**Kick-off: mobile bedside rehabilitation robot arm**

Our customer supplies ward equipment and sells to hospitals one machine at a time, each to order. Physiotherapists there spend hours moving the legs of bedridden patients. They want a robot arm on a hand-pushed cart: the therapist couples the lower leg, guides it once by hand, and the machine repeats the path. Plan for 40 machines a year.

**Patient and load**
- Legs of up to 13 kg, with the hip resting on the mattress; calves 310 to 400 mm round.
- Payload of 14 kg at the tool face; reach of at least 850 mm from the arm's shoulder to that face.
- The foot support must hold a push of 300 N from the ball of the foot.
- Staff must be able to free the leg by hand with the power off.

**Ward**
- Work from either side of the bed. Anything that goes under the bed must pass below 220 mm.
- Pass a door of 1,000 mm with the arm folded. At most 180 kg.
- On a level floor it must not tip with the payload at full reach in any direction.
- One foot movement locks every wheel.
- Wiped down daily: no cables outside the arm. Whole machine IP21.

**Interfaces**
- Tool face to ISO 9409-1-50; screen mount VESA 75.
- 230 V, 1,000 W.
- The bought controller is a 19-inch case, 483 x 500 x 190 mm, 23 kg. It must come out without lifting off the arm.

**Money and shop**
- Aim for 45,000 euros a machine, bought units and labour included.
- We are a machine and welding shop that buys in castings and plastics. No single tool or pattern may cost more than 5,000 euros, and two fitters build each machine.

## Design

## What the leg asks of the arm

The hip carries part of a 13 kg leg. I estimate that 8.4 kg hangs in the brace, and that the brace and its coupling head weigh 4.4 kg. Together that is 12.8 kg, inside the 14 kg payload. A whole leg hung free would make 17.4 kg, which is too much.

Shoulder to wrist is 820 mm and wrist to tool face 126 mm, so the reach is 946 mm. The payload alone then asks 14 x 9.81 x 0.946 = 130 N m of the shoulder.

## Standing beside a bed without tipping

The arm's seat leans 35° toward the bed, which puts the shoulder 360 x sin 35° = 206 mm nearer the patient. The machine's mass budget is 145 kg, of which about 20 kg moves beyond the shoulder.

| Choice | Taken | Alternative | Why it loses |
|---|---|---|---|
| Support | Two legs under the bed | Castors only under the 354 mm deep body | Stretched over the bed, payload and arm tip with about 24 kg m; the body rights with 125 x 0.177 = 22 |
| Axes | Seven | Six | For a given leg position the elbow has only a few fixed places, and cannot swing clear of a bed rail |
| Feeling the patient | Torque sensor in every joint | One force sensor at the tool face | It misses a knee that touches the arm further back |
| Arm shells | Sand castings | Die castings | The tools break the 5,000 euro limit |
| Controller | On edge, 190 x 483 mm of floor | Flat, 483 x 500 mm | It does not fit a 354 mm deep body |

Sideways is the worst direction. With the castors swung inward, the narrowest support is 236 - 40 = 196 mm from the middle. Payload and arm tip with 14 x 0.75 + 20 x 0.23 = 15 kg m; the rest rights with 125 x 0.196 = 24. Mass belongs low, so the floor plate is 15 mm steel, about 24 kg, and doubles as ballast.

The legs are 40 mm square tube over 125 mm castors. Their underside is at 150 mm; with cover and screw heads they reach 195 mm.

## Seven joints from three cartridges

Two fitters cannot adjust seven different drives inside castings. Each joint is therefore a cartridge, built and zeroed on the bench, in one of three sizes. It holds a frameless motor, a strain wave gear, a spring-applied brake, two encoders, a torque sensor and a crossed roller bearing. All seven use the same drive board.

| Axis | Static need, N m | Lasting / peak, N m |
|---|---|---|
| A1 | 210 x sin 35° = 120 | 216 / 320 |
| A2 | 130 payload + about 80 arm = 210 | 216 / 320 |
| A3, A4 | 14 x 9.81 x 0.526 + about 27 = 99 | 108 / 176 |
| A5 | 14 x 9.81 x 0.126 + about 2 = 19 | 85 / 110 |
| A6 | about 32, shin tilted 45° (estimate) | 28 / 40 |
| A7 | 82 N x 25 mm = 2, plus the foot support | 28 / 40 |

A real leg has its centre beyond the tool face, which brings A2 to about 220 N m, A3 and A4 to about 110 and A5 to about 40. The stretched pose and the tilted shin can be passed through, but not held for long.

The gear limits A1 and A2: the motor would give 0.7 x 2.4 x 160 = 269 N m. The large brake holds 2.5 x 160 = 400 N m, more than the joint's peak.

The large sensor has four spokes of 16 x 6 mm. At 320 N m each carries 1.87 kN at 43 mm radius; over half its 28.5 mm span that gives 1,870 x 14.25 / 256 = 104 MPa, a fifth of 7075's yield of about 500; fatigue at the window corners has to be worked out.

## Keeping every cable inside

Each cartridge is hollow. A tube fixed to the output runs through the fast shaft, shields the cable from it, and brings the output angle to the rear encoder. Three loose leads carry 48 V, data and two stop lines from board to board. Coils in the links take up the twist. A connector under link 5's cover lets the wrist come off by itself.

## Holding and releasing the leg

The head carries a grip with two buttons and a press-on coupling. A 20 mm pin snaps past a sprung slide. Under load the pin's undercut rim sinks 1.2 mm, into a pocket of the slide, and hooks behind its edge. A peg finds one of four index holes, so the brace turns half round for the other side of the bed.

The cuff passes through slots in the shin plate, and its loop tape runs all round the leg, so one cuff closes on thin and thick calves. The sole plate slides 55 mm on two 8 mm rails. A 12 mm stay from the brace holds the ball of the foot; I estimate about 140 MPa in it at 300 N; 304 yields at about 205.

The brace is sized for that push, but the arm is not. At 231 mm from A6 it asks up to 69 N m against a 40 N m peak, so the arm stops.

## One pedal, four castors

A hexagon rod locks the rear castors directly. Levers of 28 mm and two straight tie rods lock the front pair. The pedal swings 36°, the linkage may lose 4°, and the castors lock from 30°.

## Pieces and how they are made

| Pieces | Material | Process | What it asks of the shape |
|---|---|---|---|
| Arm base, links | Aluminium A356 | Sand cast; base turned, links machined at their ends | Cored hollows, 4.5 mm link skins, thick rings at the seats |
| Link covers, collar, heel cup | PA12 | Laser-sintered, painted | No tool, so free curves |
| Joint housings | Aluminium 6061 | Turned | Round parts with centring spigots |
| Torque sensors, output flanges | Aluminium 7075 | Turned, drilled or milled | Windows that can be milled from one side |
| Input shafts | 42CrMo4 | Turned, hardened, ground | Stepped seats |
| Frame | Steel S235 | Laser-cut plate and sawn tube, welded | Mostly flat plates, straight tubes |
| Hood, leg covers | ABS | Vacuum-formed | Draft, large rounds, no undercut |
| Lower cover, service door | ABS V0 | Laser-cut, bent warm | Bends in one direction only |
| Brace | Aluminium, stainless steel | Milled, laser-cut, bent rod | Simple plates and rods |

Bought: motors, gears, bearings, brakes, castors, controller, isolating transformer, screen and its arm.

## Building and servicing it

1. Weld the frame; fit the castors and set the rod ends so that all four lock together.
2. Fit the covers, hood and handle; put the electrics in from behind.
3. Build the arm on a stand, from the base outward, with the wrist made separately.
4. Lower the arm through the hood's 220 mm opening and screw it down from below with four M10.
5. Close the door; fit the screen arm, head and brace.

Six screws free the service door, and the controller comes out with the arm in place. To lift the arm off, the silicone round its collar must be cut.

## Check against the brief

- **Payload 14 kg:** met statically within peak torque; A2, A3, A4 and A6 can exceed their lasting torque with a leg in the brace. Heating to be tested. The gears limit A2 to A4, so their mean torque over an exercise must be worked out too.
- **13 kg leg:** met by estimate with the hip supported and the shin tilted up to 45°. A steeper shin can take A6 to its peak; the limiting tilt is still to be calculated, and A6 enlarged if exercises pass it; to be tested. A whole leg hung free overloads the arm, and the controller stops it.
- **Reach 850 mm:** met, 946 mm.
- **Calves 310 to 400 mm:** to be tested; the cuff is laid out for 280 to 450 mm.
- **300 N at the foot:** missed by the arm, which stops at 40 / 0.231 = 173 N or less. The foot support, of which the brief asks it, is sized for 300 N; to be tested. A stronger A6 would not cure the arm: stretched, the push alone asks 300 x (0.4 + 0.231) = 189 N m of A4, whose peak is 176. If the buyer, still to be asked, wants the exercise to go on under this push, A4 and A6 at least need larger cartridges. Against the stopped arm, the push can tip the cart sideways from 24 x 9.81 / 300 = 0.78 m above the floor. The castors must stand wider, above all the rear pair, within the 90 mm that the door leaves; how wide, with the arm swung out, has to be worked out.
- **Freeing the leg:** to be tested. The cuff and two straps pull open by hand; the latch is not meant to open under the leg's weight. With a plain slide, a press on its button could drop the leg. The pin therefore hooks 1 mm deep into the slide under load, so that the button moves only once the brace is lifted; to be tested with the shin tilted, when the pin could wedge before it sinks in, and for the 1.2 mm of play it gives the coupling.
- **Either side of the bed:** met, by the index holes and a screen arm that swings to both sides.
- **Under-bed height 220 mm:** met, 195 mm.
- **Door 1,000 mm:** met, about 910 mm with the screen parked and the castors swung out.
- **Mass 180 kg:** met on the 145 kg budget. My sum of the pieces is nearer 162 kg, also inside.
- **Tipping:** met by calculation, 24 against 15 kg m; to be tested with the screen swung out.
- **One-movement wheel lock:** to be tested. By estimate at least 32° reaches the cams against the 30° they need, a thin margin.
- **No outside cables on the arm:** met. Daily wiping is not shown for the fabric cuff and straps and the foam pads, which need coated grades that stand disinfectant.
- **IP21:** to be tested.
- **Tool face and VESA 75:** met, with seven M6 on a 50 mm circle and a 63 mm pilot, and four M4 holes in a 75 mm square.
- **230 V, 1,000 W:** to be tested. The 900 W controller and 50 W supply leave only 50 W for the transformer's losses.
- **Controller access:** met, once the transformer and the small electrics behind it are out.
- **45,000 euros a machine, 5,000 a tool:** not costed. Sand castings, three cartridge sizes, one common drive board, formed covers and a floor plate that is also ballast serve it. Before release, the bought units, each pattern and the two fitters' hours at 40 machines a year must be priced.

Other limits stay open: feet outside about 240 to 295 mm do not fit, so I must ask the buyer which sizes he needs, and lengthen the sole's slide if they go beyond; and software must keep the grip and brace away from the wrist and cart in some poses. A hand on the grip could be crushed there, so the controller's two-channel safety logic bars these poses with room for a hand; the range that this costs has to be worked out.

The model that follows doesn't have the wider castors yet. I hold back its release for them, for the range that the barred poses cost, and for the prices.

design.py (build123d, millimetres) builds the pieces and their assembly, and ends with product, the parts list, where each made piece names the folder of its shop programs. Its other words: bodies: what moves as one, the first standing still; joins: how the copies of a body hold; joints: a tree, each at 0 in the pose drawn; stops: copies that meet at the end of a range; loops: pins that close a linkage; couples: gears, screws, belts and cables; rolls: how it runs on the floor; springs: their two ends; cables: drawn only; order: each copy with the way it comes from, and how far; show: about six seconds of the product at work; along: threaded on before the wire is fixed; carries: the load of its use; yearly: how many are made in a year; spec: the ratings, loads, sizes and flows of such a product; drives: what moves each axis; tools: tool points with their payload; tolerances: datums, sizes and fits that matter, by piece. Part 1 of 5:

FILE: design.py
"""A mobile bedside rehabilitation robot: a seven-axis torque-sensing arm on a hand-pushed cart."""

import functools
import math
from collections import defaultdict
from types import SimpleNamespace

from build123d import *


# ---------------------------------------------------------------- Axes
SEAT_AT, SEAT_TILT = (-14, 0, 945), 35  # the arm's seat on the cart leans toward the bed
SPANS = (157.5, 202.5, 204.5, 215.5, 184.5, 215.5, 81)  # seat to A1, A1 to A2, ... A6 to A7
FLANGE_SPAN = 45  # A7 to the face of the tool flange
AXES = ((0, 0, 1), (0, 1, 0), (0, 0, 1), (0, -1, 0), (0, 0, 1), (0, 1, 0), (0, 0, 1))
POSE = (-17, 17, -28, -65, 42, 89, -46)  # from the stretched arm
LIMITS = (170, 120, 170, 120, 170, 120, 175)
SPEEDS = (85, 85, 100, 75, 130, 135, 135)
PEAKS = (320, 320, 176, 176, 110, 40, 40)
RATIOS = (160, 160, 160, 160, 100, 160, 160)

# ---------------------------------------------------------------- Fits and fasteners
PITCH = {3: 0.5, 4: 0.7, 5: 0.8, 6: 1, 8: 1.25, 10: 1.5, 12: 1.75}  # ISO metric coarse
CLEAR = {3: 3.4, 4: 4.5, 5: 5.5, 6: 6.6, 8: 9, 10: 11, 12: 13.5}
CAP_HEAD = {3: 5.5, 4: 7, 5: 8.5, 6: 10, 8: 13, 10: 16, 12: 18}  # ISO 4762
SUNK_HEAD = 2.24  # ISO 10642, times the thread
SLIP, REGISTER, PILOT = 0.04, 0.08, 0.12  # play on the diameter: small seats, registers within a joint, large pilots into a casting
CENTRING, PIN_FIT = 0.01, 0.02  # play of the registers that centre a gear, and of a dowel in the piece that it locates
BOND, PRESS, DRIVE_PRESS = 0.03, 0.02, 0.04  # bonded seats; interference of dowels and bearings, and of the ground seats that carry the motor's torque
NIP = 0.3  # a clamped ring stands this far proud of its seat: the bearing may be 0.12 narrow, and three faces 0.03 off
LEAD = 0.5  # lead-in chamfers
SEAM = 1  # running gap between two links

UP = (Align.CENTER, Align.CENTER, Align.MIN)
DOWN = (Align.CENTER, Align.CENTER, Align.MAX)
FLIP = Rot(180, 0, 0)


def half_section(points):
    """A turned outline of (diameter, z) corners; a third number chamfers that corner."""
    corners = [Vector(p[0] / 2, p[1]) for p in points]
    outline = []
    for k, (point, here) in enumerate(zip(points, corners)):
        beside = (corners[k - 1], corners[(k + 1) % len(corners)])
        outline += [here + (other - here).normalized() * point[2] for other in beside] if len(point) > 2 else [here]
    return Plane.XZ * Face(Wire.make_polygon(outline))


def ring_section(bore, outside, low, high, edge=0):
    corners = [(bore, low), (outside, low), (outside, high), (bore, high)]
    return half_section([(*corner, edge) if edge and corner[0] else corner for corner in corners])


def polar(radius, angle, z=0):
    return Vector(radius * math.cos(math.radians(angle)), radius * math.sin(math.radians(angle)), z)


def steps(count, start=0):
    return [start + k * 360 / count for k in range(count)]


def on_circle(pcd, angles, z, under=False):
    """Places on a bolt circle, looking up, or down if under."""
    return [Pos(polar(pcd / 2, angle, z)) * (FLIP if under else Pos()) for angle in angles]


def round_rim(diameter, angles, z):
    """Places round a rim, looking outward."""
    return [Rot(0, 0, angle) * Pos(diameter / 2, 0, z) * Rot(0, 90, 0) for angle in angles]


def drill(diameter, depth):
    Cylinder(diameter / 2, depth, align=DOWN, mode=Mode.SUBTRACT)


def tap(thread, depth):
    """A blind thread: the tap drill goes two pitches further."""
    drill(thread, depth)
    drill(round(thread - PITCH[thread], 1), depth + 2 * PITCH[thread])


def countersink(thread, depth, below=0.0):
    """A clearance hole for an ISO 10642 screw whose head lies so far below the face."""
    mouth = SUNK_HEAD * thread / 2 + below
    cutter = half_section([(0, 0.2), (2 * mouth + 0.4, 0.2), (CLEAR[thread], CLEAR[thread] / 2 - mouth), (CLEAR[thread], -depth), (0, -depth)])
    add(Solid.revolve(cutter, 360, Axis.Z), rotation=(0, 0, 40), mode=Mode.SUBTRACT)


def counterbore(thread, depth, below):
    """A clearance hole for an ISO 4762 screw that bears so far below the face."""
    drill(CLEAR[thread], depth)
    drill(CAP_HEAD[thread] + 1, below)


def insert_hole(thread, length, depth):
    """The seat of a heat-set insert, and room for its screw beyond."""
    drill(thread + 1, length)
    drill(thread + 0.3, depth)


def facing(point, way):
    """A place at a point that looks the given way."""
    return Location(Plane(point, z_dir=way))


def rod(diameter, radius, points, wall=0):
    """A bent rod or tube by the corners of its centre line."""
    return SimpleNamespace(d=diameter, radius=radius, points=[Vector(p) for p in points], wall=wall)


def swept(bar):
    with BuildLine() as line:
        FilletPolyline(*bar.points, radius=bar.radius)
    with BuildSketch(Plane(bar.points[0], z_dir=bar.points[1] - bar.points[0])) as across:
        Circle(bar.d / 2)
        if bar.wall:
            Circle(bar.d / 2 - bar.wall, mode=Mode.SUBTRACT)
    sweep(across.sketch, line.line)


def strip(thickness, half, plane=Plane.XY):
    """A bent sheet, the same on both sides of u = 0, by the corners (u, v, radius) of its middle line from one end to the middle."""
    corners = half + [(-p[0], *p[1:]) for p in reversed(half) if p[0]]
    return SimpleNamespace(t=thickness, points=[Vector(p[:2]) for p in corners], radii=[p[2] for p in corners[1:-1]], plane=plane)


def strip_section(sheet, lining=0):
    """The strip seen from its end; or a lining of that thickness on its right side."""
    shifts = (-sheet.t / 2, -sheet.t / 2 - lining) if lining else (sheet.t / 2, -sheet.t / 2)
    ways = [(b - a).normalized() for a, b in zip(sheet.points, sheet.points[1:])]
    lefts = [Vector(-way.Y, way.X) for way in ways]
    mitres = [(a + b) / (1 + a.dot(b)) for a, b in zip(lefts[:1] + lefts, lefts + lefts[-1:])]
    turns = [math.copysign(1, a.cross(b).Z) for a, b in zip(ways, ways[1:])]
    with BuildSketch(sheet.plane) as across:
        with BuildLine():
            sides = [[p + mitre * shift for p, mitre in zip(sheet.points, mitres)] for shift in shifts]
            for side, shift in zip(sides, shifts):
                FilletPolyline(*side, radius=[radius - turn * shift for radius, turn in zip(sheet.radii, turns)])
            for k in (0, -1):
                Line(sides[0][k], sides[1][k])
        make_face()
    return across.sketch


@functools.cache
def make_cap_screw(thread, length):
    with BuildPart() as screw:
        revolve(half_section([(0, -length), (thread, -length, 0.1 * thread), (thread, 0), (CAP_HEAD[thread], 0), (CAP_HEAD[thread], thread, 0.1 * thread), (0, thread)]), Axis.Z)
        with BuildSketch(Plane.XY.offset(thread)):
            RegularPolygon(0.4 * thread, 6, major_radius=False)
        extrude(amount=-0.55 * thread, mode=Mode.SUBTRACT)
    return screw.part


@functools.cache
def make_sunk_screw(thread, length):
    head = SUNK_HEAD * thread
    with BuildPart() as screw:
        revolve(half_section([(0, -length), (thread, -length, 0.1 * thread), (thread, (thread - head) / 2), (head, 0), (0, 0)]), Axis.Z)
        with BuildSketch():
            RegularPolygon(0.32 * thread, 6, major_radius=False)
        extrude(amount=-0.44 * thread, mode=Mode.SUBTRACT)
    return screw.part


@functools.cache
def make_button_screw(thread, length):
    head, high = {4: 7.6, 6: 10.5, 8: 14}[thread], 0.55 * thread
    with BuildPart() as screw:
        revolve(half_section([(0, -length), (thread, -length, 0.1 * thread), (thread, 0), (head, 0), (head, 0.2 * high), (0.8 * head, 0.7 * high), (0.55 * head, high), (0, high)]), Axis.Z)
        with BuildSketch(Plane.XY.offset(high)):
            RegularPolygon(0.31 * thread, 6, major_radius=False)
        extrude(amount=-0.6 * high, mode=Mode.SUBTRACT)
    return screw.part


@functools.cache
def make_lock_nut(thread, flats, hexagon, height):
    with BuildPart() as nut:
        with BuildSketch():
            RegularPolygon(flats / 2, 6, major_radius=False)
        extrude(amount=hexagon)
        revolve(half_section([(0, hexagon), (flats - 0.4, hexagon), (flats - 0.4, height, 0.5), (0, height)]), Axis.Z)
        Hole(thread / 2)
    return nut.part


@functools.cache
def make_set_screw(thread, length):
    with BuildPart() as screw:
        revolve(half_section([(0, -length), (thread, -length, 0.12 * thread), (thread, 0), (0, 0)]), Axis.Z)
        with BuildSketch():
            RegularPolygon(0.25 * thread, 6, major_radius=False)
        extrude(amount=-0.45 * thread, mode=Mode.SUBTRACT)
    return screw.part


SHOULDER_SCREWS = {8: (6, 11, 13, 5.5), 10: (8, 13, 16, 7)}  # ISO 7379, by the shoulder's diameter: thread, its length, head, its height


@functools.cache
def make_shoulder_screw(diameter, length):
    """The shoulder's end lies on z = 0."""
    thread, reach, head, high = SHOULDER_SCREWS[diameter]
    with BuildPart() as screw:
        revolve(half_section([(0, -reach), (thread, -reach, 0.1 * thread), (thread, 0), (diameter, 0, 0.2), (diameter, length), (head, length), (head, length + high, 0.5), (0, length + high)]), Axis.Z)
        with BuildSketch(Plane.XY.offset(length + high)):
            RegularPolygon(diameter / 4, 6, major_radius=False)
        extrude(amount=-0.6 * high, mode=Mode.SUBTRACT)
    return screw.part


@functools.cache
def make_tapping_screw(thread, length):
    head = 1.9 * thread
    with BuildPart() as screw:
        revolve(half_section([(0, -length), (0.2 * thread, -length), (thread, 0.8 * thread - length), (thread, 0), (head, 0), (head, 0.83 * thread, 0.33 * thread), (0, 0.83 * thread)]), Axis.Z)
    return screw.part


@functools.cache
def make_insert(thread, length):
    with BuildPart() as insert:
        revolve(ring_section(thread, thread + 1, -length, 0), Axis.Z)
    return insert.part


@functools.cache
def make_dowel(diameter, length):
    with BuildPart() as pin:
        revolve(ring_section(0, diameter, 0, length, 0.1 * diameter), Axis.Z)
    return pin.part


@functools.cache
def make_ring(bore, outside, width, edge=0):
    """A bought ring: a bearing's race, a shim, a washer, a seal."""
    with BuildPart() as ring:
        revolve(ring_section(bore, outside, 0, width, edge), Axis.Z)
    return ring.part


@functools.cache
def make_race(bore, outside, width, outer):
    """One ring of a bought bearing; the balls or rollers stand as a ridge of the outer ring in a groove of the inner one."""
    split_at = bore + 0.32 * (outside - bore) + 0.1 * outer if width < 8 else (bore + outside) / 2 - 1.1 + 0.2 * outer
    track = [(split_at, 0), (split_at, 0.3 * width), (split_at - 0.3 * width, width / 2), (split_at, 0.7 * width), (split_at, width)]
    seat = outside if outer else bore
    with BuildPart() as ring:
        revolve(half_section([(seat, 0, 0.3), *track, (seat, width, 0.3)]), Axis.Z)
    return ring.part


POST_STUD, POST_FLATS = 6, 5.5  # male-female board spacers, M3


@functools.cache
def make_spacer_post(length):
    with BuildPart() as post:
        with BuildSketch():
            RegularPolygon(POST_FLATS / 2, 6, major_radius=False)
        extrude(amount=length)
        Cylinder(3 / 2, POST_STUD, align=DOWN)
        with Locations((0, 0, length)):
            drill(3, 6)
    return post.part


# ---------------------------------------------------------------- Joint cartridges, in three sizes
# z runs from the seat in the link (0) toward the output. The flexspline stands on the torque sensor; the circular spline turns.
# Motors and bearings are stock sizes. The gear sets of size 25 and 32 have the stock cup and boss, that of size 20 the short cup, all bored for the hollow shaft;
# these and the flat hollow-shaft brakes are made to order by their makers
SHIM = 0.2  # diamond-coated friction shim
WAVE_GAP = 1  # room of the wave washer over the front bearing
RIM_RELIEF = 0.5  # the output flange is sunk over the flexspline's rim
SNAP_T, SNAP_GROOVE, SNAP_LAND = 1.2, 1.3, 1.2  # the snap ring over the rear bearing
LID_T, LID_LIP, LID_RIM = 6.5, 1.5, 1.5
RING_H, RING_GAP, HEAD_GAP, HEAD_SUNK = 2.5, 0.3, 0.4, 0.5  # encoder rings, and their heads in pockets
LID_SCREWS, BRAKE_SCREWS, POST_ANGLES, POST_PCD = steps(4, 15), steps(3, 60), steps(3, 30), 44
CLOSING = steps(4, 45)  # these screws close the cartridge; the others go on into the link
MOUNTING = [angle for angle in steps(12, 15) if angle not in CLOSING]
LEAD_ANGLES = {"motor": 250, "brake": 45, "motor encoder": 318, "output encoder": 339, "torque": 278}
NOTCHED, NOTCH_W = ("motor", "brake", "motor encoder"), 5  # these leads are laid in from the side, with their plugs on
GAUGE_LEAD_D, LEAD_SLOT = 2, (11, 5)  # the torque sensor's eight screened cores, and the slot that passes their plug of 9 x 2.8
LEAD_SEAL_T, LEAD_SQUEEZE, LEAD_SLIT = 5, 0.6, 0.3
BOARD_D, BOARD_BORE, BOARD_T, BOARD_GAP, LEAD_R = 68, 20, 1.6, 10, 29
POWER_PITCH, MOTOR_PITCH, SMALL_PITCH = 5, 3.5, 1.25


def board_socket(angle, radius, z, plug, turn=0, aside=0):
    """The mouth of a socket on a board: its wires leave along x, and stay straight for the length of their plug."""
    return SimpleNamespace(place=Rot(0, 0, angle) * Pos(radius, aside, z) * Rot(0, 0, turn), plug=plug)


# All sockets lie flat, so that they are plugged from the side: the trunk's under the drive board, the cartridge's own above it
SOCKETS = {"power in": board_socket(0, 33, -2.6, 9), "bus in": board_socket(330, 32, -2.2, 3), "power out": board_socket(300, 17.8, -2.6, 9, 180), "bus out": board_socket(235, 16, -2.2, 3, 180, -SMALL_PITCH),
           "motor": board_socket(210, 24.5, BOARD_T + 2.6, 9, 90, 1.2), "thermistor": board_socket(258, 32, BOARD_T + 1.5, 2), "brake": board_socket(30, 32, BOARD_T + 2.2, 3),
           **{lead: board_socket(LEAD_ANGLES[lead], 32, BOARD_T + 1.5, 2) for lead in ("motor encoder", "output encoder", "torque")}}


def joint(**sizes):
    """The sizes of one cartridge, with the levels and seats that follow from them."""
    j = type("Joint", (), sizes)
    j.z_gear = j.flange_t + j.sensor_t
    j.web_low, j.web_high = j.flange_t + j.recess, j.z_gear - j.recess
    j.z_spline = j.web_high + j.cup
    j.z_plate = j.web_high + SHIM + j.boss_t
    j.z_flange = j.z_spline + j.spline_w
    j.z_ledge = j.z_flange + j.plate_t + 1
    j.z_roller = j.z_ledge + j.ledge_t
    j.z_top = j.z_roller + j.roller_w
    j.z_out = j.z_top + j.clamp_t + 1
    j.z_head = j.z_gear + j.foot_t
    j.z_front = j.z_flange + 1.5  # the front ball bearing's lower side
    j.z_tube = j.z_front + j.ball_w + WAVE_GAP + 1  # the cable tube is bonded from here up
    j.z_snap = j.flange_t - SNAP_LAND - SNAP_GROOVE
    j.z_rear = j.z_snap - j.ball_w  # the rear ball bearing's lower side
    j.z_boss = j.z_rear - 1.5
    j.z_stack = j.z_boss - 1 - j.stack
    j.z_wall = j.z_boss + j.overhang
    j.z_brake = j.z_stack - j.overhang - 2 - j.brake_h
    j.z_lid = j.z_brake - LID_T
    j.z_ring = j.z_brake + j.brake_h  # motor encoder
    j.case_bore, j.case_d = j.spline_d + 6, j.spline_d + 12
    j.register = j.case_bore + 3
    j.flange_d = j.mount_pcd + CAP_HEAD[j.screw] + 1.5
    j.tube_case = j.motor_d + 6
    j.land, j.boss_bore = j.shaft_d + 2, j.shaft_d + 6
    j.hub_seat, j.journal, j.tail_seat = j.shaft_d - 0.4, j.shaft_d - 0.6, j.shaft_d - 2
    j.boss_case, j.relief = j.ball_d + 6, j.motor_d - 2 * (j.rim - 1)
    j.clamp_pcd = (j.roller_d + j.case_d) / 2
    j.lead_r = min(LEAD_R, j.brake_d / 2 + 2)
    j.torque_r = (j.tube_case + LEAD_SLOT[1] + 1) / 2
    j.pin_angle, *j.out_angles = steps(j.out_count, 180 / j.out_count)  # a dowel in the first place gives the axis its zero
    j.z_pin = j.z_out + j.out_web - 2 - j.out_pin[1]
    return j


LARGE = joint(
    name="Large", gear=32, gear_torque=137, spline_d=110, spline_w=14, spline_pcd=100, screw=5, spline_screw=20, teeth_d=81, cup=24, boss_d=52, boss_t=3, boss_pcd=42, boss_screw=(5, 16), boss_plate=12,
    roller_bore=70, roller_d=100, roller_w=13, roller_pitch=84, plate_t=8, ledge_t=3, clamp_t=4, skirt=4, clamp_count=16, clamp_screw=(4, 12),
    out_pcd=56, out_count=12, out_screw=(6, 25), out_pin=(6, 24), seat_pin=(5, 16), out_thread=12, out_web=10, spigot=40,
    flange_t=9, sensor_t=10, recess=2, spoke=16, foot_t=7, mount_pcd=132, mount_screws=(25, 35), pilot=118, mouth=152,
    shaft_d=25, shaft_bore=19, ball="6805", ball_d=37, ball_w=7, tube_d=17, tube_bore=14, tail="6803", tail_d=26,
    motor_d=85, stack=23, overhang=5.5, gap_d=63, rotor_bore=51, rim=2.2, motor_torque=2.4, brake_d=72, brake_h=15, brake_torque=2.5, wire=2.1,
    grams=dict(spline=460, flexspline=100, generator=330, outer=200, inner=150, stack=290, windings=170, rotor=190, brake=330, disc=25, hub=22))
MEDIUM = joint(
    name="Medium", gear=25, gear_torque=67, spline_d=85, spline_w=10, spline_pcd=75, screw=4, spline_screw=16, teeth_d=63.5, cup=22, boss_d=40, boss_t=2.5, boss_pcd=33, boss_screw=(4, 12), boss_plate=11,
    roller_bore=50, roller_d=80, roller_w=13, roller_pitch=64, plate_t=6.5, ledge_t=2.5, clamp_t=3, skirt=4, clamp_count=16, clamp_screw=(3, 12),
    out_pcd=41, out_count=12, out_screw=(5, 20), out_pin=(4, 20), seat_pin=(4, 14), out_thread=10.5, out_web=7, spigot=28,
    flange_t=8, sensor_t=8, recess=1.5, spoke=12, foot_t=5, mount_pcd=106, mount_screws=(20, 30), pilot=94, mouth=122,
    shaft_d=20, shaft_bore=16, ball="6804", ball_d=32, ball_w=7, tube_d=15, tube_bore=12, tail="6802", tail_d=24,
    motor_d=70, stack=18, overhang=5, gap_d=51, rotor_bore=40, rim=2, motor_torque=1.25, brake_d=58, brake_h=13, brake_torque=1.5, wire=1.6,
    grams=dict(spline=205, flexspline=58, generator=143, outer=157, inner=113, stack=160, windings=110, rotor=110, brake=180, disc=18, hub=14))
SMALL = joint(
    name="Small", gear=20, gear_torque=28, spline_d=70, spline_w=7.5, spline_pcd=62, screw=3, spline_screw=12, teeth_d=51, cup=11.5, boss_d=37, boss_t=2, boss_pcd=30, boss_screw=(3, 10), boss_plate=8,
    roller_bore=50, roller_d=66, roller_w=8, roller_pitch=57, plate_t=5, ledge_t=2, clamp_t=3, skirt=3, clamp_count=8, clamp_screw=(3, 8),
    out_pcd=42, out_count=8, out_screw=(4, 16), out_pin=(4, 16), seat_pin=(3, 10), out_thread=9, out_web=6, spigot=24,
    flange_t=6, sensor_t=6, recess=1.5, spoke=8, foot_t=3, mount_pcd=89, mount_screws=(14, 20), pilot=76, mouth=98,
    shaft_d=15, shaft_bore=11, ball="6802", ball_d=24, ball_w=5, tube_d=10, tube_bore=8, tail="6800", tail_d=19,
    motor_d=50, stack=8, overhang=4, gap_d=35, rotor_bore=26, rim=1.6, motor_torque=0.25, brake_d=40, brake_h=10, brake_torque=0.5, wire=1.2,
    grams=dict(spline=100, flexspline=32, generator=65, outer=45, inner=35, stack=40, windings=43, rotor=32, brake=65, disc=6, hub=8))
SIZES = (LARGE, LARGE, MEDIUM, MEDIUM, MEDIUM, SMALL, SMALL)
TAIL_W, SEAL_H, SEAL_SQUEEZE = 5, 3, 0.5


def clamp_screws(j, z):
    return on_circle(j.clamp_pcd, steps(j.clamp_count), z)


def output_holes(j, z, depth, under=False):
    """The holes by which a piece is screwed and pinned to an output."""
    with Locations(on_circle(j.out_pcd, j.out_angles, z, under)):
        drill(CLEAR[j.out_screw[0]], depth)
    with Locations(on_circle(j.out_pcd, [j.pin_angle], z, under)):
        drill(j.out_pin[0] + PIN_FIT, depth)


@functools.cache
def make_gear_housing(j):
    top, ledge, low = j.z_top - j.skirt - NIP, (j.roller_d + j.roller_pitch) // 2, j.z_gear - j.recess + 0.3
    with BuildPart() as housing:
        revolve(half_section([(j.case_bore, low), (j.register - CENTRING, low, 0.3), (j.register - CENTRING, j.z_gear), (j.flange_d, j.z_gear, LEAD), (j.flange_d, j.z_head, LEAD), (j.case_d, j.z_head), (j.case_d, top, LEAD),
                              (j.roller_d, top, LEAD), (j.roller_d, j.z_roller), (ledge, j.z_roller), (ledge, j.z_ledge), (j.case_bore, j.z_ledge)]), Axis.Z)
        with Locations(on_circle(j.mount_pcd, CLOSING + MOUNTING, j.z_gear, under=True)):
            drill(CLEAR[j.screw], j.foot_t)
        with Locations(clamp_screws(j, top)):
            tap(j.clamp_screw[0], j.clamp_screw[1] + j.clamp_screw[0] - j.clamp_t - j.skirt - NIP + 1.5 * PITCH[j.clamp_screw[0]])
    return housing.part


@functools.cache
def make_outer_clamp_ring(j):
    """An angle in section: its skirt reaches down the bearing's outer ring and keeps it from rolling under the tilting moment."""
    bore, low, top = j.roller_pitch + 4, j.z_top - j.skirt, j.z_top + j.clamp_t
    with BuildPart() as ring:
        revolve(half_section([(bore, j.z_top, 0.3), (j.roller_d + REGISTER, j.z_top), (j.roller_d + REGISTER, low, 0.3), (j.case_d, low, 0.3), (j.case_d, top, 0.3), (bore, top, 0.3)]), Axis.Z)
        with Locations(clamp_screws(j, top)):
            counterbore(j.clamp_screw[0], top - low, j.clamp_screw[0])
    return ring.part


@functools.cache
def make_inner_clamp_ring(j):
    with BuildPart() as ring:
        revolve(ring_section(j.spigot, j.roller_pitch - 3, j.z_top, j.z_out, LEAD), Axis.Z)
        output_holes(j, j.z_out, j.z_out - j.z_top)
    return ring.part


@functools.cache
def make_output_flange(j):
    top, low, shoulder = j.z_top - NIP, j.z_flange - 2.5, (j.roller_bore + j.roller_pitch) // 2
    plate, mouth, relief = j.z_flange + j.plate_t, j.z_tube + 5, j.z_flange + RIM_RELIEF
    with BuildPart() as flange:
        revolve(half_section([(j.spline_d, low, 0.3), (j.spline_d + 4, low), (j.spline_d + 4, plate, LEAD), (shoulder, plate), (shoulder, j.z_roller), (j.roller_bore, j.z_roller), (j.roller_bore, top, LEAD),
                              (j.spigot - REGISTER, top), (j.spigot - REGISTER, j.z_out + 2.5, LEAD), (j.spigot - 5, j.z_out + 2.5, LEAD), (j.spigot - 5, mouth), (j.tube_d + BOND, mouth), (j.tube_d + BOND, j.z_tube, 0.3),
                              (j.ball_d - 4, j.z_tube), (j.ball_d - 4, j.z_tube - 1), (j.ball_d, j.z_tube - 1), (j.ball_d, relief, LEAD),
                              (j.teeth_d + 2, relief), (j.teeth_d + 2, j.z_flange), (j.spline_d, j.z_flange)]), Axis.Z)
        with Locations(on_circle(j.spline_pcd, steps(12), plate)):
            drill(j.screw, j.plate_t)
        with Locations(on_circle(j.out_pcd, j.out_angles, top)):
            tap(j.out_screw[0], j.out_thread)
        with Locations(on_circle(j.out_pcd, [j.pin_angle], top)):
            drill(j.out_pin[0] - PRESS, top - j.z_pin)
    return flange.part


def sensor_windows(j):
    with BuildSketch() as windows:
        Circle(j.case_bore / 2 - 1)
        Circle(j.boss_d / 2 + 2.5, mode=Mode.SUBTRACT)
        Rectangle(j.case_d, j.spoke, mode=Mode.SUBTRACT)
        Rectangle(j.spoke, j.case_d, mode=Mode.SUBTRACT)
        fillet(windows.vertices(), 4.5)
    return windows.sketch


@functools.cache
def make_torque_sensor(j):
    """A hub and a rim on four spokes."""
    with BuildPart() as sensor:
        revolve(half_section([(j.land + 1, j.web_low), (j.register, j.web_low), (j.register, j.flange_t, 0.3), (j.flange_d, j.flange_t, LEAD), (j.flange_d, j.z_gear, LEAD), (j.register, j.z_gear, 0.3),
                              (j.register, j.web_high), (j.boss_bore, j.web_high, 0.3), (j.boss_bore, j.web_high - 1.8), (j.land + 1, j.web_high - 1.8)]), Axis.Z)
        extrude(sensor_windows(j), amount=j.z_gear, mode=Mode.SUBTRACT)
        with Locations(on_circle(j.mount_pcd, CLOSING + MOUNTING, j.z_gear)):
            drill(CLEAR[j.screw], j.sensor_t)
        with Locations(on_circle(j.boss_pcd, steps(8), j.web_low, under=True)):
            countersink(j.boss_screw[0], j.sensor_t)
    return sensor.part


@functools.cache
def make_gauge_foil(j):
    """Eight strain gauges, two on each spoke, wired as two separate full bridges on one flexible carrier, and potted against the gear's grease."""
    with BuildPart() as foil:
        with BuildSketch(Plane.XY.offset(j.web_low)):
            with PolarLocations((j.boss_d / 2 + 4 + j.case_bore / 2 - 2) / 2, 4):
                Rectangle(j.case_bore / 2 - j.boss_d / 2 - 6, j.spoke - 2)
            Circle(j.boss_d / 2 + 6)
            Circle(j.boss_d / 2 + 3, mode=Mode.SUBTRACT)
            with Locations(polar(j.torque_r, LEAD_ANGLES["torque"])):
                Circle(GAUGE_LEAD_D + 0.5)  # the lead's tab
        extrude(amount=-0.4)
    return foil.part


def seal_sizes(j):
    return j.land, j.land + 6, SEAL_H


@functools.cache
def make_flexspline_plate(j):
    """Clamps the flexspline to the sensor, centres it there, and carries the shaft seal."""
    top, seal, pilot = j.z_plate + j.boss_plate, seal_sizes(j)[1], j.boss_bore - CENTRING
    with BuildPart() as plate:
        revolve(half_section([(j.land + 1, j.web_high - 1.5), (pilot, j.web_high - 1.5, 0.3), (pilot, j.z_plate), (j.boss_d, j.z_plate, LEAD), (j.boss_d, top, LEAD), (seal, top, LEAD),
                              (seal, top - SEAL_H), (j.land + 1, top - SEAL_H)]), Axis.Z)
        with Locations(on_circle(j.boss_pcd, steps(8), j.z_plate, under=True)):
            tap(j.boss_screw[0], j.web_low + j.boss_screw[1] - j.z_plate + 1.5)
    return plate.part


def snap_groove(j):
    """Diameter, lower and upper side."""
    return j.ball_d + 1.2, j.z_snap, j.z_snap + SNAP_GROOVE


@functools.cache
def make_snap_ring(j):
    """Holds the rear bearing, and so the shaft, against the wave generator's thrust."""
    with BuildPart() as ring:
        revolve(ring_section(j.ball_d - 3, snap_groove(j)[0], j.z_snap, j.z_snap + SNAP_T), Axis.Z, 330)
    return ring.part


def lead_seal_place(j):
    """The lower mouth of the slot for the torque sensor's lead."""
    return Rot(0, 0, LEAD_ANGLES["torque"]) * Pos(j.torque_r, 0, -3) * Rot(0, 0, 90)


def lead_slot(j):
    with BuildSketch(Plane(lead_seal_place(j))) as slot:
        SlotOverall(*LEAD_SLOT)
    return slot.sketch


@functools.cache
def make_lead_seal():
    """Slit, so that it goes round the lead once the plug has passed; the slot squeezes it shut."""
    with BuildPart() as seal:
        with BuildSketch():
            SlotOverall(*(size + LEAD_SQUEEZE for size in LEAD_SLOT))
            Circle(GAUGE_LEAD_D / 2, mode=Mode.SUBTRACT)
            Rectangle(LEAD_SLIT, LEAD_SLOT[1], align=(Align.CENTER, Align.MIN), mode=Mode.SUBTRACT)
        extrude(amount=LEAD_SEAL_T)
    return seal.part


@functools.cache
def make_motor_housing(j):
    end, shoulder, rim = j.z_lid - LID_LIP, j.z_stack + j.stack, j.flange_t + j.recess - 0.3
    seat, (groove, low, high) = j.ball_d - PRESS, snap_groove(j)
    with BuildPart() as housing:
        revolve(half_section([(j.motor_d + 1, end, 0.3), (j.tube_case, end, LEAD), (j.tube_case, -3), (j.pilot - PILOT, -3, LEAD), (j.pilot - PILOT, 0), (j.flange_d, 0, LEAD), (j.flange_d, j.flange_t, LEAD),
                              (j.register - CENTRING, j.flange_t), (j.register - CENTRING, rim, 0.3), (j.case_bore, rim), (j.case_bore, j.flange_t), (seat, j.flange_t, 0.3), (seat, high), (groove, high), (groove, low), (seat, low),
                              (seat, j.z_rear), (j.ball_d - 3, j.z_rear), (j.ball_d - 3, j.z_boss), (j.boss_case, j.z_boss), (j.boss_case, j.z_wall), (j.relief, j.z_wall), (j.relief, shoulder), (j.motor_d + BOND, shoulder),
                              (j.motor_d + BOND, j.z_brake), (j.motor_d + 1, j.z_brake)]), Axis.Z)
        with Locations(on_circle(j.mount_pcd, MOUNTING, j.flange_t)):
            drill(CLEAR[j.screw], j.flange_t)
        with Locations(on_circle(j.mount_pcd, CLOSING, j.flange_t)):
            drill(j.screw, j.flange_t)
        with Locations(on_circle(j.mount_pcd, [0], j.flange_t)):
            drill(j.seat_pin[0] - PRESS, j.flange_t)
        extrude(lead_slot(j), amount=j.flange_t + 3, mode=Mode.SUBTRACT)
        with Locations(round_rim(j.tube_case, LID_SCREWS, j.z_lid + LID_T / 2)):
            countersink(3, 4)
    return housing.part


def seat_holes(j, z):
    """The threads and the dowel hole of a cartridge's seat."""
    with Locations(on_circle(j.mount_pcd, MOUNTING, z)):
        tap(j.screw, j.mount_screws[1] - j.z_head + 1.5)
    with Locations(on_circle(j.mount_pcd, [0], z)):
        drill(j.seat_pin[0] + PIN_FIT, j.seat_pin[1] / 2 + 1)


HEAD_SIZE = (4, 8, RING_H + HEAD_SUNK)


def encoder_rings(j):
    """Motor and output: bore, outside and height."""
    return (j.tail_seat + DRIVE_PRESS + BOND, j.tail_seat + 8, RING_H), (j.tube_d + BOND, j.tube_d + 12, RING_H)


def head_place(j, lead):
    """The middle of an encoder head's lower side."""
    motor_ring, output_ring = encoder_rings(j)
    ring, z = (motor_ring, j.z_ring - HEAD_SUNK) if lead == "motor encoder" else (output_ring, j.z_lid - RING_H)
    return Rot(0, 0, LEAD_ANGLES[lead]) * Pos(ring[1] / 2 + HEAD_GAP + HEAD_SIZE[0] / 2, 0, z)


def head_pocket(j, lead):
    with BuildSketch(Plane(head_place(j, lead))) as pocket:
        RectangleRounded(HEAD_SIZE[0] + 0.1, HEAD_SIZE[1] + 0.1, 1.5)
    return pocket.sketch


def lead_notch(j, lead):
    with BuildSketch(Plane.XY.offset(j.z_lid)) as notch:
        with Locations(Rot(0, 0, LEAD_ANGLES[lead]) * Pos((j.lead_r + j.tube_case / 2) / 2, 0)):
            SlotCenterToCenter(j.tube_case / 2 - j.lead_r, NOTCH_W)
    return notch.sketch


@functools.cache
def make_rear_cover(j):
    """Closes the motor housing; centres the brake, and carries the tail bearing, the output encoder's head and the board."""
    rim = j.z_brake + LID_RIM
    with BuildPart() as lid:
        revolve(half_section([(j.tail_d - PRESS, j.z_lid, 0.3), (j.motor_d + 1 - REGISTER, j.z_lid, 0.3), (j.motor_d + 1 - REGISTER, j.z_brake, 0.3), (j.motor_d - 1, j.z_brake), (j.motor_d - 1, rim, 0.3), (j.brake_d + SLIP, rim, 0.3),
                              (j.brake_d + SLIP, j.z_brake), (j.tail_d - 3, j.z_brake), (j.tail_d - 3, j.z_lid + TAIL_W), (j.tail_d - PRESS, j.z_lid + TAIL_W)]), Axis.Z)
        with Locations(round_rim(j.motor_d + 1, LID_SCREWS, j.z_lid + LID_T / 2)):
            tap(3, 4.5)
        with Locations(on_circle(j.brake_d - 8, BRAKE_SCREWS, j.z_lid, under=True)):
            countersink(3, LID_T)
        with Locations(on_circle(POST_PCD, POST_ANGLES, j.z_lid, under=True)):
            drill(3, LID_T + LID_RIM)
        for lead in NOTCHED:  # the leads' sleeves are left out
            extrude(lead_notch(j, lead), amount=LID_T + LID_RIM, mode=Mode.SUBTRACT)
        extrude(head_pocket(j, "output encoder"), amount=HEAD_SIZE[2], mode=Mode.SUBTRACT)
    return lid.part


def hub_levels(j):
    """Lower and upper end of the rotor hub's press seat on the shaft."""
    return j.z_rear - 10, j.z_rear


@functools.cache
def make_input_shaft(j):
    top, low, shoulder = j.z_front + j.ball_w, j.z_brake + 1, j.z_ring + RING_GAP + RING_H
    step, bearing = hub_levels(j)
    with BuildPart() as shaft:
        revolve(half_section([(j.shaft_bore, low), (j.tail_seat + DRIVE_PRESS, low, 0.3), (j.tail_seat + DRIVE_PRESS, shoulder), (j.journal, shoulder), (j.journal, step), (j.hub_seat + DRIVE_PRESS, step),
                              (j.hub_seat + DRIVE_PRESS, bearing), (j.shaft_d, bearing), (j.shaft_d, j.z_snap), (j.land, j.z_snap, 0.3), (j.land, j.z_spline - 0.5), (j.land + DRIVE_PRESS, j.z_spline), (j.land + DRIVE_PRESS, j.z_flange),
                              (j.shaft_d + 2.8, j.z_flange), (j.shaft_d + 2.8, j.z_front), (j.shaft_d, j.z_front), (j.shaft_d, top, 0.3), (j.shaft_bore, top)]), Axis.Z)
    return shaft.part


@functools.cache
def make_rotor_hub(j):
    step, bearing = hub_levels(j)
    collar, top, neck = j.z_stack - 0.5, j.z_stack + j.stack + 0.5, j.shaft_d + 2.5
    with BuildPart() as hub:
        revolve(half_section([(j.rotor_bore - 5, collar - 1.5), (j.rotor_bore + 3, collar - 1.5), (j.rotor_bore + 3, collar), (j.rotor_bore - BOND, collar), (j.rotor_bore - BOND, top, LEAD), (neck, top),
                              (neck, bearing), (j.hub_seat, bearing, 0.3), (j.hub_seat, step), (j.rotor_bore - 5, step)]), Axis.Z)
    return hub.part


@functools.cache
def make_cable_tube(j):
    """Turns with the output, shields the cable from the fast shaft and brings the output's angle to the rear."""
    with BuildPart() as tube:
        revolve(ring_section(j.tube_bore, j.tube_d, j.z_lid - RING_H - 0.5, j.z_tube + 5, 0.3), Axis.Z)
    return tube.part


@functools.cache
def make_cable_liner(j):
    """Keeps the twisting cable off the cable tube's wall and mouths."""
    with BuildPart() as liner:
        revolve(ring_section(j.tube_bore - 2, j.tube_bore - BOND, j.z_lid - RING_H - 1.5, j.z_out + 3), Axis.Z)
    return liner.part


@functools.cache
def make_circular_spline(j):
    with BuildPart() as ring:
        revolve(ring_section(j.teeth_d + 0.1, j.spline_d, j.z_spline, j.z_flange, LEAD), Axis.Z)  # the fine teeth are drawn smooth
        with Locations(on_circle(j.spline_pcd, steps(12), j.z_flange)):
            drill(CLEAR[j.screw], j.spline_w)
    return ring.part


@functools.cache
def make_flexspline(j):
    low, top, outside = j.web_high + SHIM, j.z_flange - 0.5, j.teeth_d - 0.1
    with BuildPart() as cup:
        revolve(half_section([(j.boss_bore, low), (j.boss_d, low), (j.boss_d, low + 0.8), (outside, low + 0.8, 1.5), (outside, top), (outside - 1.4, top), (outside - 1.4, low + 1.6, 1.1), (j.boss_d, low + 1.6),
                              (j.boss_d, j.z_plate), (j.boss_bore, j.z_plate)]), Axis.Z)
        with Locations(on_circle(j.boss_pcd, steps(8), j.z_plate)):
            drill(CLEAR[j.boss_screw[0]], j.boss_t)
    return cup.part


@functools.cache
def make_friction_shim(j):
    with BuildPart() as shim:
        revolve(ring_section(j.boss_bore, j.boss_d, j.web_high, j.web_high + SHIM), Axis.Z)
        with Locations(on_circle(j.boss_pcd, steps(8), j.web_high + SHIM)):
            drill(CLEAR[j.boss_screw[0]], SHIM)
    return shim.part


@functools.cache
def make_wave_generator(j):
    top, outside, ball = j.z_flange - 1, j.teeth_d - 1.7, 0.07 * j.teeth_d
    race = outside - 2 * ball
    with BuildPart() as plug:
        revolve(half_section([(j.land, j.z_spline), (outside, j.z_spline, 0.3), (outside, top), (race + 0.8 * ball, top), (race + 0.8 * ball, top - ball / 2), (race - 0.8 * ball, top - ball / 2), (race - 0.8 * ball, top),
                              (j.land + 3, top), (j.land + 3, j.z_flange), (j.land, j.z_flange)]), Axis.Z)
    return plug.part


STATOR_SLOTS = 18


def slot_section(j):
    with BuildSketch(Plane.XY.offset(j.z_stack)) as slots:
        inner, outer = j.gap_d / 2 + 2.2, j.motor_d / 2 - j.rim - 1.3
        with PolarLocations((inner + outer) / 2, STATOR_SLOTS):
            Rectangle(outer - inner, 0.08 * j.gap_d)
    return slots.sketch


@functools.cache
def make_stator(j):
    with BuildPart() as stack:
        revolve(ring_section(j.gap_d, j.motor_d, j.z_stack, j.z_stack + j.stack), Axis.Z)
        extrude(slot_section(j), amount=j.stack, mode=Mode.SUBTRACT)
    return stack.part


@functools.cache
def make_windings(j):
    with BuildPart() as windings:
        for low in (j.z_stack - j.overhang, j.z_stack + j.stack):
            revolve(ring_section(j.gap_d + 2.6, j.motor_d - 2 * j.rim, low, low + j.overhang, 0.8), Axis.Z)
        extrude(slot_section(j), amount=j.stack)
    return windings.part


@functools.cache
def make_rotor(j):
    outside = j.gap_d - 1.2
    with BuildPart() as rotor:
        revolve(ring_section(j.rotor_bore, outside, j.z_stack - 0.5, j.z_stack + j.stack + 0.5), Axis.Z)
        with Locations((0, 0, j.z_stack - 0.5)), PolarLocations(outside / 2, 20):
            Box(4, 0.5, j.stack + 1, align=UP, mode=Mode.SUBTRACT)  # between the magnets
    return rotor.part


def brake_sizes(j):
    """The hub's flats, the disc's diameter and its lower side."""
    return j.tail_seat + 4, 2 * j.lead_r - 8, j.z_ring - 4.5


@functools.cache
def make_brake_body(j):
    """The magnet lies below the disc, the counter plate with the motor encoder's pocket above it."""
    (flats, disc, low), bore = brake_sizes(j), j.tail_seat + 10
    with BuildPart() as body:
        revolve(half_section([(bore, j.z_brake), (j.brake_d, j.z_brake, LEAD), (j.brake_d, j.z_ring, LEAD), (bore, j.z_ring), (bore, low + 2.65), (disc + 1, low + 2.65), (disc + 1, low - 0.15), (bore, low - 0.15)]), Axis.Z)
        with Locations(on_circle(j.brake_d - 8, BRAKE_SCREWS, j.z_brake, under=True)):
            drill(3, 4.5)
        for lead in NOTCHED:
            extrude(lead_notch(j, lead), amount=LID_T + j.brake_h, mode=Mode.SUBTRACT)
        extrude(head_pocket(j, "motor encoder"), amount=HEAD_SUNK, mode=Mode.SUBTRACT)
    return body.part


@functools.cache
def make_brake_disc(j):
    """Floats on its hub's flats."""
    flats, disc, low = brake_sizes(j)
    with BuildPart() as rotor:
        with BuildSketch(Plane.XY.offset(low)):
            Circle(disc / 2)
            RegularPolygon(flats / 2 + 0.03, 6, major_radius=False, mode=Mode.SUBTRACT)
        extrude(amount=2.5)
    return rotor.part


@functools.cache
def make_brake_hub(j):
    """Pressed on from the rear, with the shaft backed at its open front end, until it holds the encoder ring against the shaft's shoulder."""
    flats, low, top = brake_sizes(j)[0], j.z_brake + 1, j.z_ring + RING_GAP
    with BuildPart() as hub:
        with BuildSketch(Plane.XY.offset(low)):
            RegularPolygon(flats / 2, 6, major_radius=False)
        extrude(amount=top - low)
        revolve(half_section([(j.tail_seat, low), (flats - 1, low), (flats + 5, low + 5), (flats + 5, top), (j.tail_seat, top, 0.3)]), Axis.Z, mode=Mode.INTERSECT)
    return hub.part


@functools.cache
def make_output_encoder_ring(j):
    """Its collar stops on the tail bearing's inner ring."""
    bore, outside, height = encoder_rings(j)[1]
    low = j.z_lid - 0.5 - height
    with BuildPart() as ring:
        revolve(half_section([(bore, low), (outside, low), (outside, low + height), (bore + 2, low + height), (bore + 2, j.z_lid), (bore, j.z_lid)]), Axis.Z)
    return ring.part


@functools.cache
def make_read_head():
    with BuildPart() as head:
        with BuildSketch():
            RectangleRounded(*HEAD_SIZE[:2], 1.5)
        extrude(amount=HEAD_SIZE[2])
    return head.part


@functools.cache
def make_drive_board():
    """The same servo drive on all seven joints; its upper side looks at the rear cover."""
    with BuildPart() as board:
        with BuildSketch():
            Circle(BOARD_D / 2)
            Circle(BOARD_BORE / 2, mode=Mode.SUBTRACT)
            with Locations(*[polar(POST_PCD / 2, angle) for angle in POST_ANGLES]):
                Circle(3.2 / 2, mode=Mode.SUBTRACT)
        extrude(amount=BOARD_T)
    return board.part


# A roll joint's link slides over a bell on the output and is screwed to its rim, under the band.
LARGE_BELL = SimpleNamespace(drop=40, rim=158, height=20, screws=8, foot=174, band=15, screw_length=16)
MEDIUM_BELL = SimpleNamespace(drop=22, rim=124, height=27, screws=18.5, foot=134, band=26, screw_length=12)
BELLS = {LARGE: LARGE_BELL, MEDIUM: MEDIUM_BELL}
FOOT_SCREWS, FOOT_SCREW, FOOT_SUNK, BAND_T = [30, *steps(8, 22.5)[1:]], 5, 0.4, 1  # one screw is out of step: the link goes on one way only


@functools.cache
def make_link_bell(j):
    b = BELLS[j]
    low, top, inside = b.drop + SEAM / 2, j.z_out + j.out_web, j.case_d + 2
    heads = j.z_head + j.screw + 1  # the rim is relieved over the cartridge's screws
    relief = [(inside, heads), (j.flange_d + 1, heads), (j.flange_d + 1, low)] if heads > low else [(inside, low, LEAD)]
    with BuildPart() as bell:
        revolve(half_section([(b.rim - PILOT, low, LEAD), (b.rim - PILOT, b.drop + b.height, LEAD), (inside + 7, b.drop + b.height), (inside + 7, top, 4), (j.spigot, top, 1), (j.spigot, j.z_out, LEAD), (inside, j.z_out), *relief]), Axis.Z)
        output_holes(j, top, j.out_web)
        with Locations(round_rim(b.rim, FOOT_SCREWS, b.drop + b.screws)):
            tap(FOOT_SCREW, b.screw_length - (b.foot - b.rim) / 2 + FOOT_SUNK + 1.5)
    return bell.part


BAND_SPLIT = 0.4  # degrees


@functools.cache
def make_band(j):
    """The grey self-adhesive strip round a link's foot; it is peeled off to reach the screws."""
    b = BELLS[j]
    with BuildPart() as band:
        revolve(ring_section(b.foot, b.foot + 2 * BAND_T, SEAM / 2, b.band), Axis.Z, 360 - BAND_SPLIT)
    return band.part


# ---------------------------------------------------------------- Links
# Each link is an elbow, symmetric about x = 0: its hub lies on the +y side of the pitch axis, its neck runs along +z.
# A row is one section: inner y, z; outer y, z; half width; fullness (2 is an ellipse).
WALL, COVER_WALL = 4.5, 3
OVER = 4  # the skins run this far past their faces
BASE_SEAM = 144  # seat to the seam of A1
SHOULDER_DEPTH, ELBOW_DEPTH = 22, 16  # the cartridges of A2 and A4 sit this far behind the seam
WRIST_SEAM, WRIST_OUTPUT = 61, 92  # wrist centre to the seam and to the output face of A6
FLANGE_SEAM, FLANGE_PLATE = 90, 9  # wrist centre to the seam of A7; tool flange over its output face
FLANGE_FACE = SPANS[6] + FLANGE_SPAN
FEET = {1: SPANS[0] + SPANS[1] - BASE_SEAM, 3: SPANS[3], 5: SPANS[5]}
CLOCKS = (0, 90, 90, 90, 90, 0, 90)  # each cartridge is turned so that its sockets and leads meet their cables

ROWS = {
    1: [(-4, 82, -4, -82, 82, 2), (2, 84, 28, -82, 84, 2), (4, 88, 64, -71, 84, 2.1), (2, 94, 98, -41, 81, 2.15), (-6, 102, 116, 10, 76, 2.1), (-25, 114, 116, 64, 73, 2), (-51, 135, 105, 116, 76, 2),
        (-75, 163, 94, 158, 82, 2), (-87, 193, 88.5, 192, 87.5, 2), (-88, 220, 88, 220, 88, 2)],
    2: [(-4, 82, -4, -82, 82, 2), (2, 84, 28, -82, 84, 2), (4, 88, 64, -72, 85, 2.1), (2, 93, 99, -42, 82, 2.2), (-8, 98, 118, 8, 77, 2.2), (-28, 106, 116, 62, 71, 2.2), (-48, 124, 100, 112, 67, 2.1),
        (-61, 150, 82, 150, 66, 2), (-67, 180, 71, 180, 67, 2), (-68, 208.5, 68, 208.5, 68, 2)],
    3: [(-4, 67, -4, -67, 67, 2), (2, 69, 26, -67, 69, 2), (4, 73, 59, -59, 69, 2.15), (2, 80, 89, -35, 66, 2.25), (-3, 92, 104, 12, 60, 2.2), (-18, 112, 102, 68, 57, 2.1), (-42, 135, 89, 120, 59, 2),
        (-61, 161, 76, 158, 65, 2), (-68, 189, 68.5, 189, 68, 2), (-68, 219.5, 68, 219.5, 68, 2)],
    4: [(-4, 67, -4, -67, 67, 2), (2, 69, 26, -67, 69, 2), (4, 73, 59, -59, 69, 2.15), (2, 77, 90, -35, 68, 2.25), (-8, 81, 107, 8, 66, 2.2), (-27, 88, 106, 54, 64, 2.2), (-47, 105, 94, 96, 64, 2.1),
        (-61, 131, 80, 130, 66, 2), (-67, 160, 71, 160, 68, 2), (-68, 188.5, 68, 188.5, 68, 2)],
    5: [(57, 53, 57, -53, 53, 2), (62, 55, 79, -53, 53, 2.2), (64, 59, 99, -49, 53, 2.7), (65, 66, 112, -22, 53, 3), (64, 76, 114, 20, 50, 2.9), (55, 93, 111, 62, 46, 2.4), (28, 109, 102, 99, 48, 2.2),
        (-18, 121, 91, 128, 56, 2), (-53, 141, 80, 153, 64, 2), (-66, 166, 72, 172, 67.5, 2), (-68, 190, 68.5, 192, 68, 2), (-68, 219.5, 68, 219.5, 68, 2)],
    6: [(-65, 53, -65, -53, 53, 2), (-60, 54, -44, -70, 58, 2), (-58, 55, -8, -87, 65, 2), (-57, 57, 36, -74, 69, 2), (-56, 60, 65, -30, 70, 2), (-55, 66, 69, 20, 66, 2), (-54, 77, 60, 61, 58, 2), (-52, 94, 51.5, 94, 52, 2)],
}


def hub_end(y, depth=0):
    """A frame on the pitch axis that looks out of the hub."""
    return Pos(0, y + depth, 0) * Rot(90, 0, 0)


def neck_end(z, depth=0):
    return Pos(0, 0, z - depth)

def end(kind, j, place, radius, depth=0, clock=0):
    """One end of a link. A "seat" takes a cartridge, a "web" is screwed to an output, a "foot" slides over a bell; place lies in the seam and looks outward, mate lies there as the cartridge does."""
    return SimpleNamespace(kind=kind, j=j, place=place, mate=place * Rot(0, 0, clock) * (Pos() if kind == "seat" else FLIP), radius=radius, depth=depth)


ENDS = {
    1: [end("seat", LARGE, hub_end(0), 82, SHOULDER_DEPTH, CLOCKS[1]), end("foot", LARGE, neck_end(FEET[1]), 88, clock=CLOCKS[0])],
    2: [end("web", LARGE, hub_end(0), 82, LARGE.z_out - SHOULDER_DEPTH, -CLOCKS[1]), end("seat", MEDIUM, neck_end(SPANS[2]), 68, MEDIUM_BELL.drop, CLOCKS[2])],
    3: [end("seat", MEDIUM, hub_end(0), 67, ELBOW_DEPTH, CLOCKS[3]), end("foot", MEDIUM, neck_end(FEET[3]), 68, clock=CLOCKS[2])],
    4: [end("web", MEDIUM, hub_end(0), 67, MEDIUM.z_out - ELBOW_DEPTH, -CLOCKS[3]), end("seat", MEDIUM, neck_end(SPANS[4]), 68, MEDIUM_BELL.drop, CLOCKS[4])],
    5: [end("web", SMALL, hub_end(WRIST_SEAM), 53, WRIST_OUTPUT - WRIST_SEAM, CLOCKS[5]), end("foot", MEDIUM, neck_end(FEET[5]), 68, clock=CLOCKS[4])],
    6: [end("seat", SMALL, hub_end(-WRIST_SEAM), 53, WRIST_SEAM - WRIST_OUTPUT + SMALL.z_out, CLOCKS[5]),
        end("seat", SMALL, neck_end(FLANGE_SEAM), 52, FLANGE_SEAM - FLANGE_FACE + FLANGE_PLATE + SMALL.z_out, CLOCKS[6])],
}


def cover(y, z, lean, screws):
    """A cover's joint face passes through y, z and leans about x; its screws lie across and along that face."""
    return SimpleNamespace(place=Pos(0, y, z) * Rot(lean - 90, 0, 0), screws=screws)


COVERS = {
    2: cover(79, 0, -4.5, [(0, -121), (-62, -14), (62, -14), (0, 56)]),
    4: cover(71, 0, -6.5, [(0, -106), (-51, -14), (51, -14), (0, 46)]),
    5: cover(WRIST_OUTPUT + SMALL.out_web + 1, 0, 0, [(0, -97), (-37, 14), (37, 14)]),
    6: cover(16, 0, -37, [(0, -59), (-53, 46), (53, 46)]),
}
COVER_SCREW, COVER_SEAT, COVER_BORE, COVER_BOSS, COVER_LUG = (4, 10), 3, 8, 2.5, 17
SCALLOP_W, SCALLOP_IN, SCALLOP_BEND, SCALLOP_ARC = 18, 6.5, 90, 45  # the wrist's side screws lie in long open scallops, whose floor starts inside the screw and curves with the dome
WRIST_BOARD = Pos(-8, 4, -47) * Rot(0, 0, 60)  # the board of A7 lies in the wrist's cover
# The trunk parts under the cover of link 5, at a connector that is taped to the web
CONNECTOR_AT, CONNECTOR, CONNECTOR_PITCH, PLUG_GRIP = COVERS[5].place * Pos(0, -38), (25, 19, 5.4), 3, 8
CONNECTOR_MOUTHS = [board_socket(angle, CONNECTOR[0] / 2, CONNECTOR[2] / 2, 2) for angle in (0, 180)]


def section(yi, zi, yo, zo, width, full):
    """A closed outline in four quarters, from the inner point round to the outer one and back."""
    middle, half, step = Vector(0, (yi + yo) / 2, (zi + zo) / 2), Vector(0, (yi - yo) / 2, (zi - zo) / 2), math.pi / 8

    def point(k):
        c, s = math.cos(k * step), math.sin(k * step)
        return middle + (half * c + Vector(width * s, 0, 0)) / (abs(c) ** full + abs(s) ** full) ** (1 / full)

    def way(k):
        return (half * -math.sin(k * step) + Vector(width * math.cos(k * step), 0, 0)) * step

    return Wire([Edge.make_spline([point(k) for k in range(a, a + 5)], [way(a), way(a + 4)], parameters=list(range(5)), scale=False) for a in range(0, 16, 4)])


def smoothed(rows):
    """Two more rows between each pair, on a curve through all of them."""
    long = [[2 * a - b for a, b in zip(rows[0], rows[1])], *rows, [2 * a - b for a, b in zip(rows[-1], rows[-2])]]
    return [[(2 * b + (c - a) * t + (2 * a - 5 * b + 4 * c - d) * t ** 2 + (3 * b - a - 3 * c + d) * t ** 3) / 2 for a, b, c, d in zip(*four)]
            for four in zip(long, long[1:], long[2:], long[3:]) for t in (0, 1 / 3, 2 / 3)] + [list(rows[-1])]


def hollowed(rows, wall):
    """The rows of the room inside a wall."""
    inside = []
    for k, row in enumerate(rows):
        before, after = rows[max(k - 1, 0)], rows[min(k + 1, len(rows) - 1)]
        inner, outer = (Vector(after[i] - before[i], after[i + 1] - before[i + 1]).normalized() * wall for i in (0, 2))
        if k in (0, len(rows) - 1):
            inner = outer = Vector(wall, 0) if k == 0 else Vector(0, wall)
        inside.append((row[0] + inner.Y, row[1] - inner.X, row[2] - outer.Y, row[3] + outer.X, row[4] - wall, row[5]))
    return inside


@functools.cache
def skin(link, wall=0):
    return Solid.make_loft([section(*row) for row in smoothed(hollowed(ROWS[link], wall) if wall else ROWS[link])])


def slug(diameter, low, high):
    """A plain round body on an end's axis."""
    return Solid.make_cylinder(diameter / 2, high - low, Plane.XY.offset(low))


def seat_length(j):
    return j.mount_screws[1] - j.z_head + 7


def end_metal(e, stock=0):
    """The rings and webs that the casting has at one end, before they are bored."""
    if e.kind == "seat":
        return [slug(2 * e.radius + 16, -e.depth - seat_length(e.j), 2 * OVER)]
    if e.kind == "foot":
        return [slug(2 * e.radius + 16, -BELLS[e.j].height - 5, 2 * OVER)]
    web = e.depth + e.j.out_web + 1.5
    return [slug(2 * e.radius + 16, -8, 2 * OVER), slug(2 * e.radius - 6, -web, -e.depth), slug(e.j.case_d + 1, -web, -e.depth + stock)]


def end_bores(e, stock=0):
    """The bores of one end, as (diameter, depth) from the seam."""
    if e.kind == "seat":
        return [(e.j.mouth - 2 * stock, e.depth - stock), (e.j.pilot - 2 * stock, e.depth + seat_length(e.j) + 0.5)]
    if e.kind == "foot":
        b = BELLS[e.j]
        return [(b.rim - 2 * stock, b.height - stock), (b.rim - 8, b.height + 5.5)]
    mouth = [(e.j.flange_d + 4 - 2 * stock, 8.5)] if e.j is not SMALL else []
    return mouth + [(e.j.case_d + 2 - 2 * stock, e.depth - stock), (e.j.spigot - 2 * stock, e.depth + e.j.out_web + 2.5)]


def cover_screws(link):
    return [COVERS[link].place * Pos(*spot) for spot in COVERS[link].screws]


def above_joint_face(link, lift=0):
    return COVERS[link].place * slug(500, lift, 150)


@functools.cache
def link_room(link, stock=0):
    """The hollow of a link; with stock, the shape of its sand core."""
    room = skin(link, WALL)
    for e in ENDS[link]:
        for metal in end_metal(e, stock):
            room -= e.place * metal
    if link in COVERS:
        room -= [place * slug(COVER_LUG, -14, 4) for place in cover_screws(link)]
    for e in ENDS[link]:
        for diameter, depth in end_bores(e, stock):
            room += e.place * slug(diameter, -depth, 30 if stock else 2 * OVER)
    return room


@functools.cache
def make_link(link):
    with BuildPart() as casting:
        add(skin(link))
        add(link_room(link), mode=Mode.SUBTRACT)
        if link in COVERS:
            add(above_joint_face(link), mode=Mode.SUBTRACT)
            with Locations(cover_screws(link)):
                tap(COVER_SCREW[0], 8.5)
        for e in ENDS[link]:
            j = e.j
            add(e.place * slug(2 * e.radius + 5, -SEAM / 2, 3 * OVER), mode=Mode.SUBTRACT)
            if e.kind == "seat":
                with Locations(e.mate):
                    seat_holes(j, -e.depth)
            if e.kind == "web":
                add(e.place * slug(j.out_pcd + CAP_HEAD[j.out_screw[0]] + 4, -e.depth - j.out_web - 3, -e.depth - j.out_web), mode=Mode.SUBTRACT)
                with Locations(e.mate):
                    output_holes(j, e.depth + j.out_web, j.out_web)
            if e.kind == "foot":
                b = BELLS[j]
                add(e.place * (slug(b.foot + 20, -b.band, 0) - slug(b.foot, -b.band, 0)), mode=Mode.SUBTRACT)
                with Locations([e.mate * place for place in round_rim(b.foot, FOOT_SCREWS, b.screws)]):
                    countersink(FOOT_SCREW, (b.foot - b.rim) / 2 + 1, FOOT_SUNK)
    return casting.part


def scallop(place, wall=0):
    """The room of a side screw, from its seat up and out through the skin; with a wall, the trough round it."""
    side, seat = math.copysign(1, place.position.X), Plane(place).offset(COVER_SEAT)
    with BuildPart() as room:
        with BuildSketch(seat) as across, Locations((side * (SCALLOP_W - SCALLOP_IN), 0)):
            SlotOverall(2 * (SCALLOP_W + wall), SCALLOP_W + 2 * wall)
        revolve(across.sketch, Axis(seat.from_local_coords((-side * (SCALLOP_IN + SCALLOP_BEND), 0, 0)), seat.y_dir * -side), SCALLOP_ARC)
        if wall:
            extrude(across.sketch, amount=-COVER_SEAT - 1)
    return room.part


@functools.cache
def make_link_cover(link):
    sides = [place for place in cover_screws(link) if link == 6 and place.position.X]
    bosses = [place * slug(COVER_BORE + 2 * COVER_BOSS, -1, 70) for place in cover_screws(link) if place not in sides] + [scallop(place, COVER_BOSS) for place in sides]
    if link == 6:
        bosses += [WRIST_BOARD * place * slug(7.4, -40, 0) for place in on_circle(POST_PCD, POST_ANGLES, 0)]
    with BuildPart() as shell:
        add(skin(link) & above_joint_face(link))
        add(skin(link, COVER_WALL) - bosses, mode=Mode.SUBTRACT)
        for place in cover_screws(link):
            with Locations(place * Pos(0, 0, 70)):
                drill(CLEAR[COVER_SCREW[0]], 70)
                if place not in sides:
                    drill(COVER_BORE, 70 - COVER_SEAT)
        for place in sides:
            add(scallop(place), mode=Mode.SUBTRACT)
        if link == 6:
            with Locations([WRIST_BOARD * place for place in on_circle(POST_PCD, POST_ANGLES, 0)]):
                drill(2.3, 10)
    return shell.part


@functools.cache
def make_wrist_socket():
    length, width, height = CONNECTOR
    with BuildPart() as socket:
        with Locations((PLUG_GRIP / 2, 0)):
            Box(length - PLUG_GRIP, width, height, align=UP)
        with Locations((PLUG_GRIP - length / 2, 0, height / 2)):
            Box(2 * PLUG_GRIP, width - 1.6, height - 1.6, mode=Mode.SUBTRACT)
        with Locations((-1, 0, height)):
            Box(2, 3, 1.2, align=UP)  # catch
    return socket.part


@functools.cache
def make_wrist_plug():
    length, width, height = CONNECTOR
    with BuildPart() as plug:
        with Locations((-length / 2, 0, height / 2)):
            Box(PLUG_GRIP, width, height - 0.6, align=(Align.MIN, Align.CENTER, Align.CENTER))
            Box(2 * PLUG_GRIP, width - 1.7, height - 1.7, align=(Align.MIN, Align.CENTER, Align.CENTER))
        with BuildSketch(Plane.XZ.offset(-2.5)), Locations((0, height)):  # latch
            Polygon((-8, -1), (-6, -1), (-6, 1.4), (0.1, 1.4), (0.1, 0.2), (1, 0.2), (2.5, 2.6), (-12, 2.6), (-12, 1.4), (-8, 1.4), align=None)
        extrude(amount=5)
    return plug.part


# The arm's base stands inside the hood
BASE_D, BASE_T, BASE_TOP, BASE_PCD, BASE_BOLTS, BASE_PINS, BASE_WALL = 216, 16, 176, 196, steps(4, 45), (90, 270), 6


BASE_SEAT = BASE_SEAM - LARGE_BELL.drop
BASE_RING, BASE_ROOM = BASE_SEAT - seat_length(LARGE), BASE_TOP - 2 * BASE_WALL
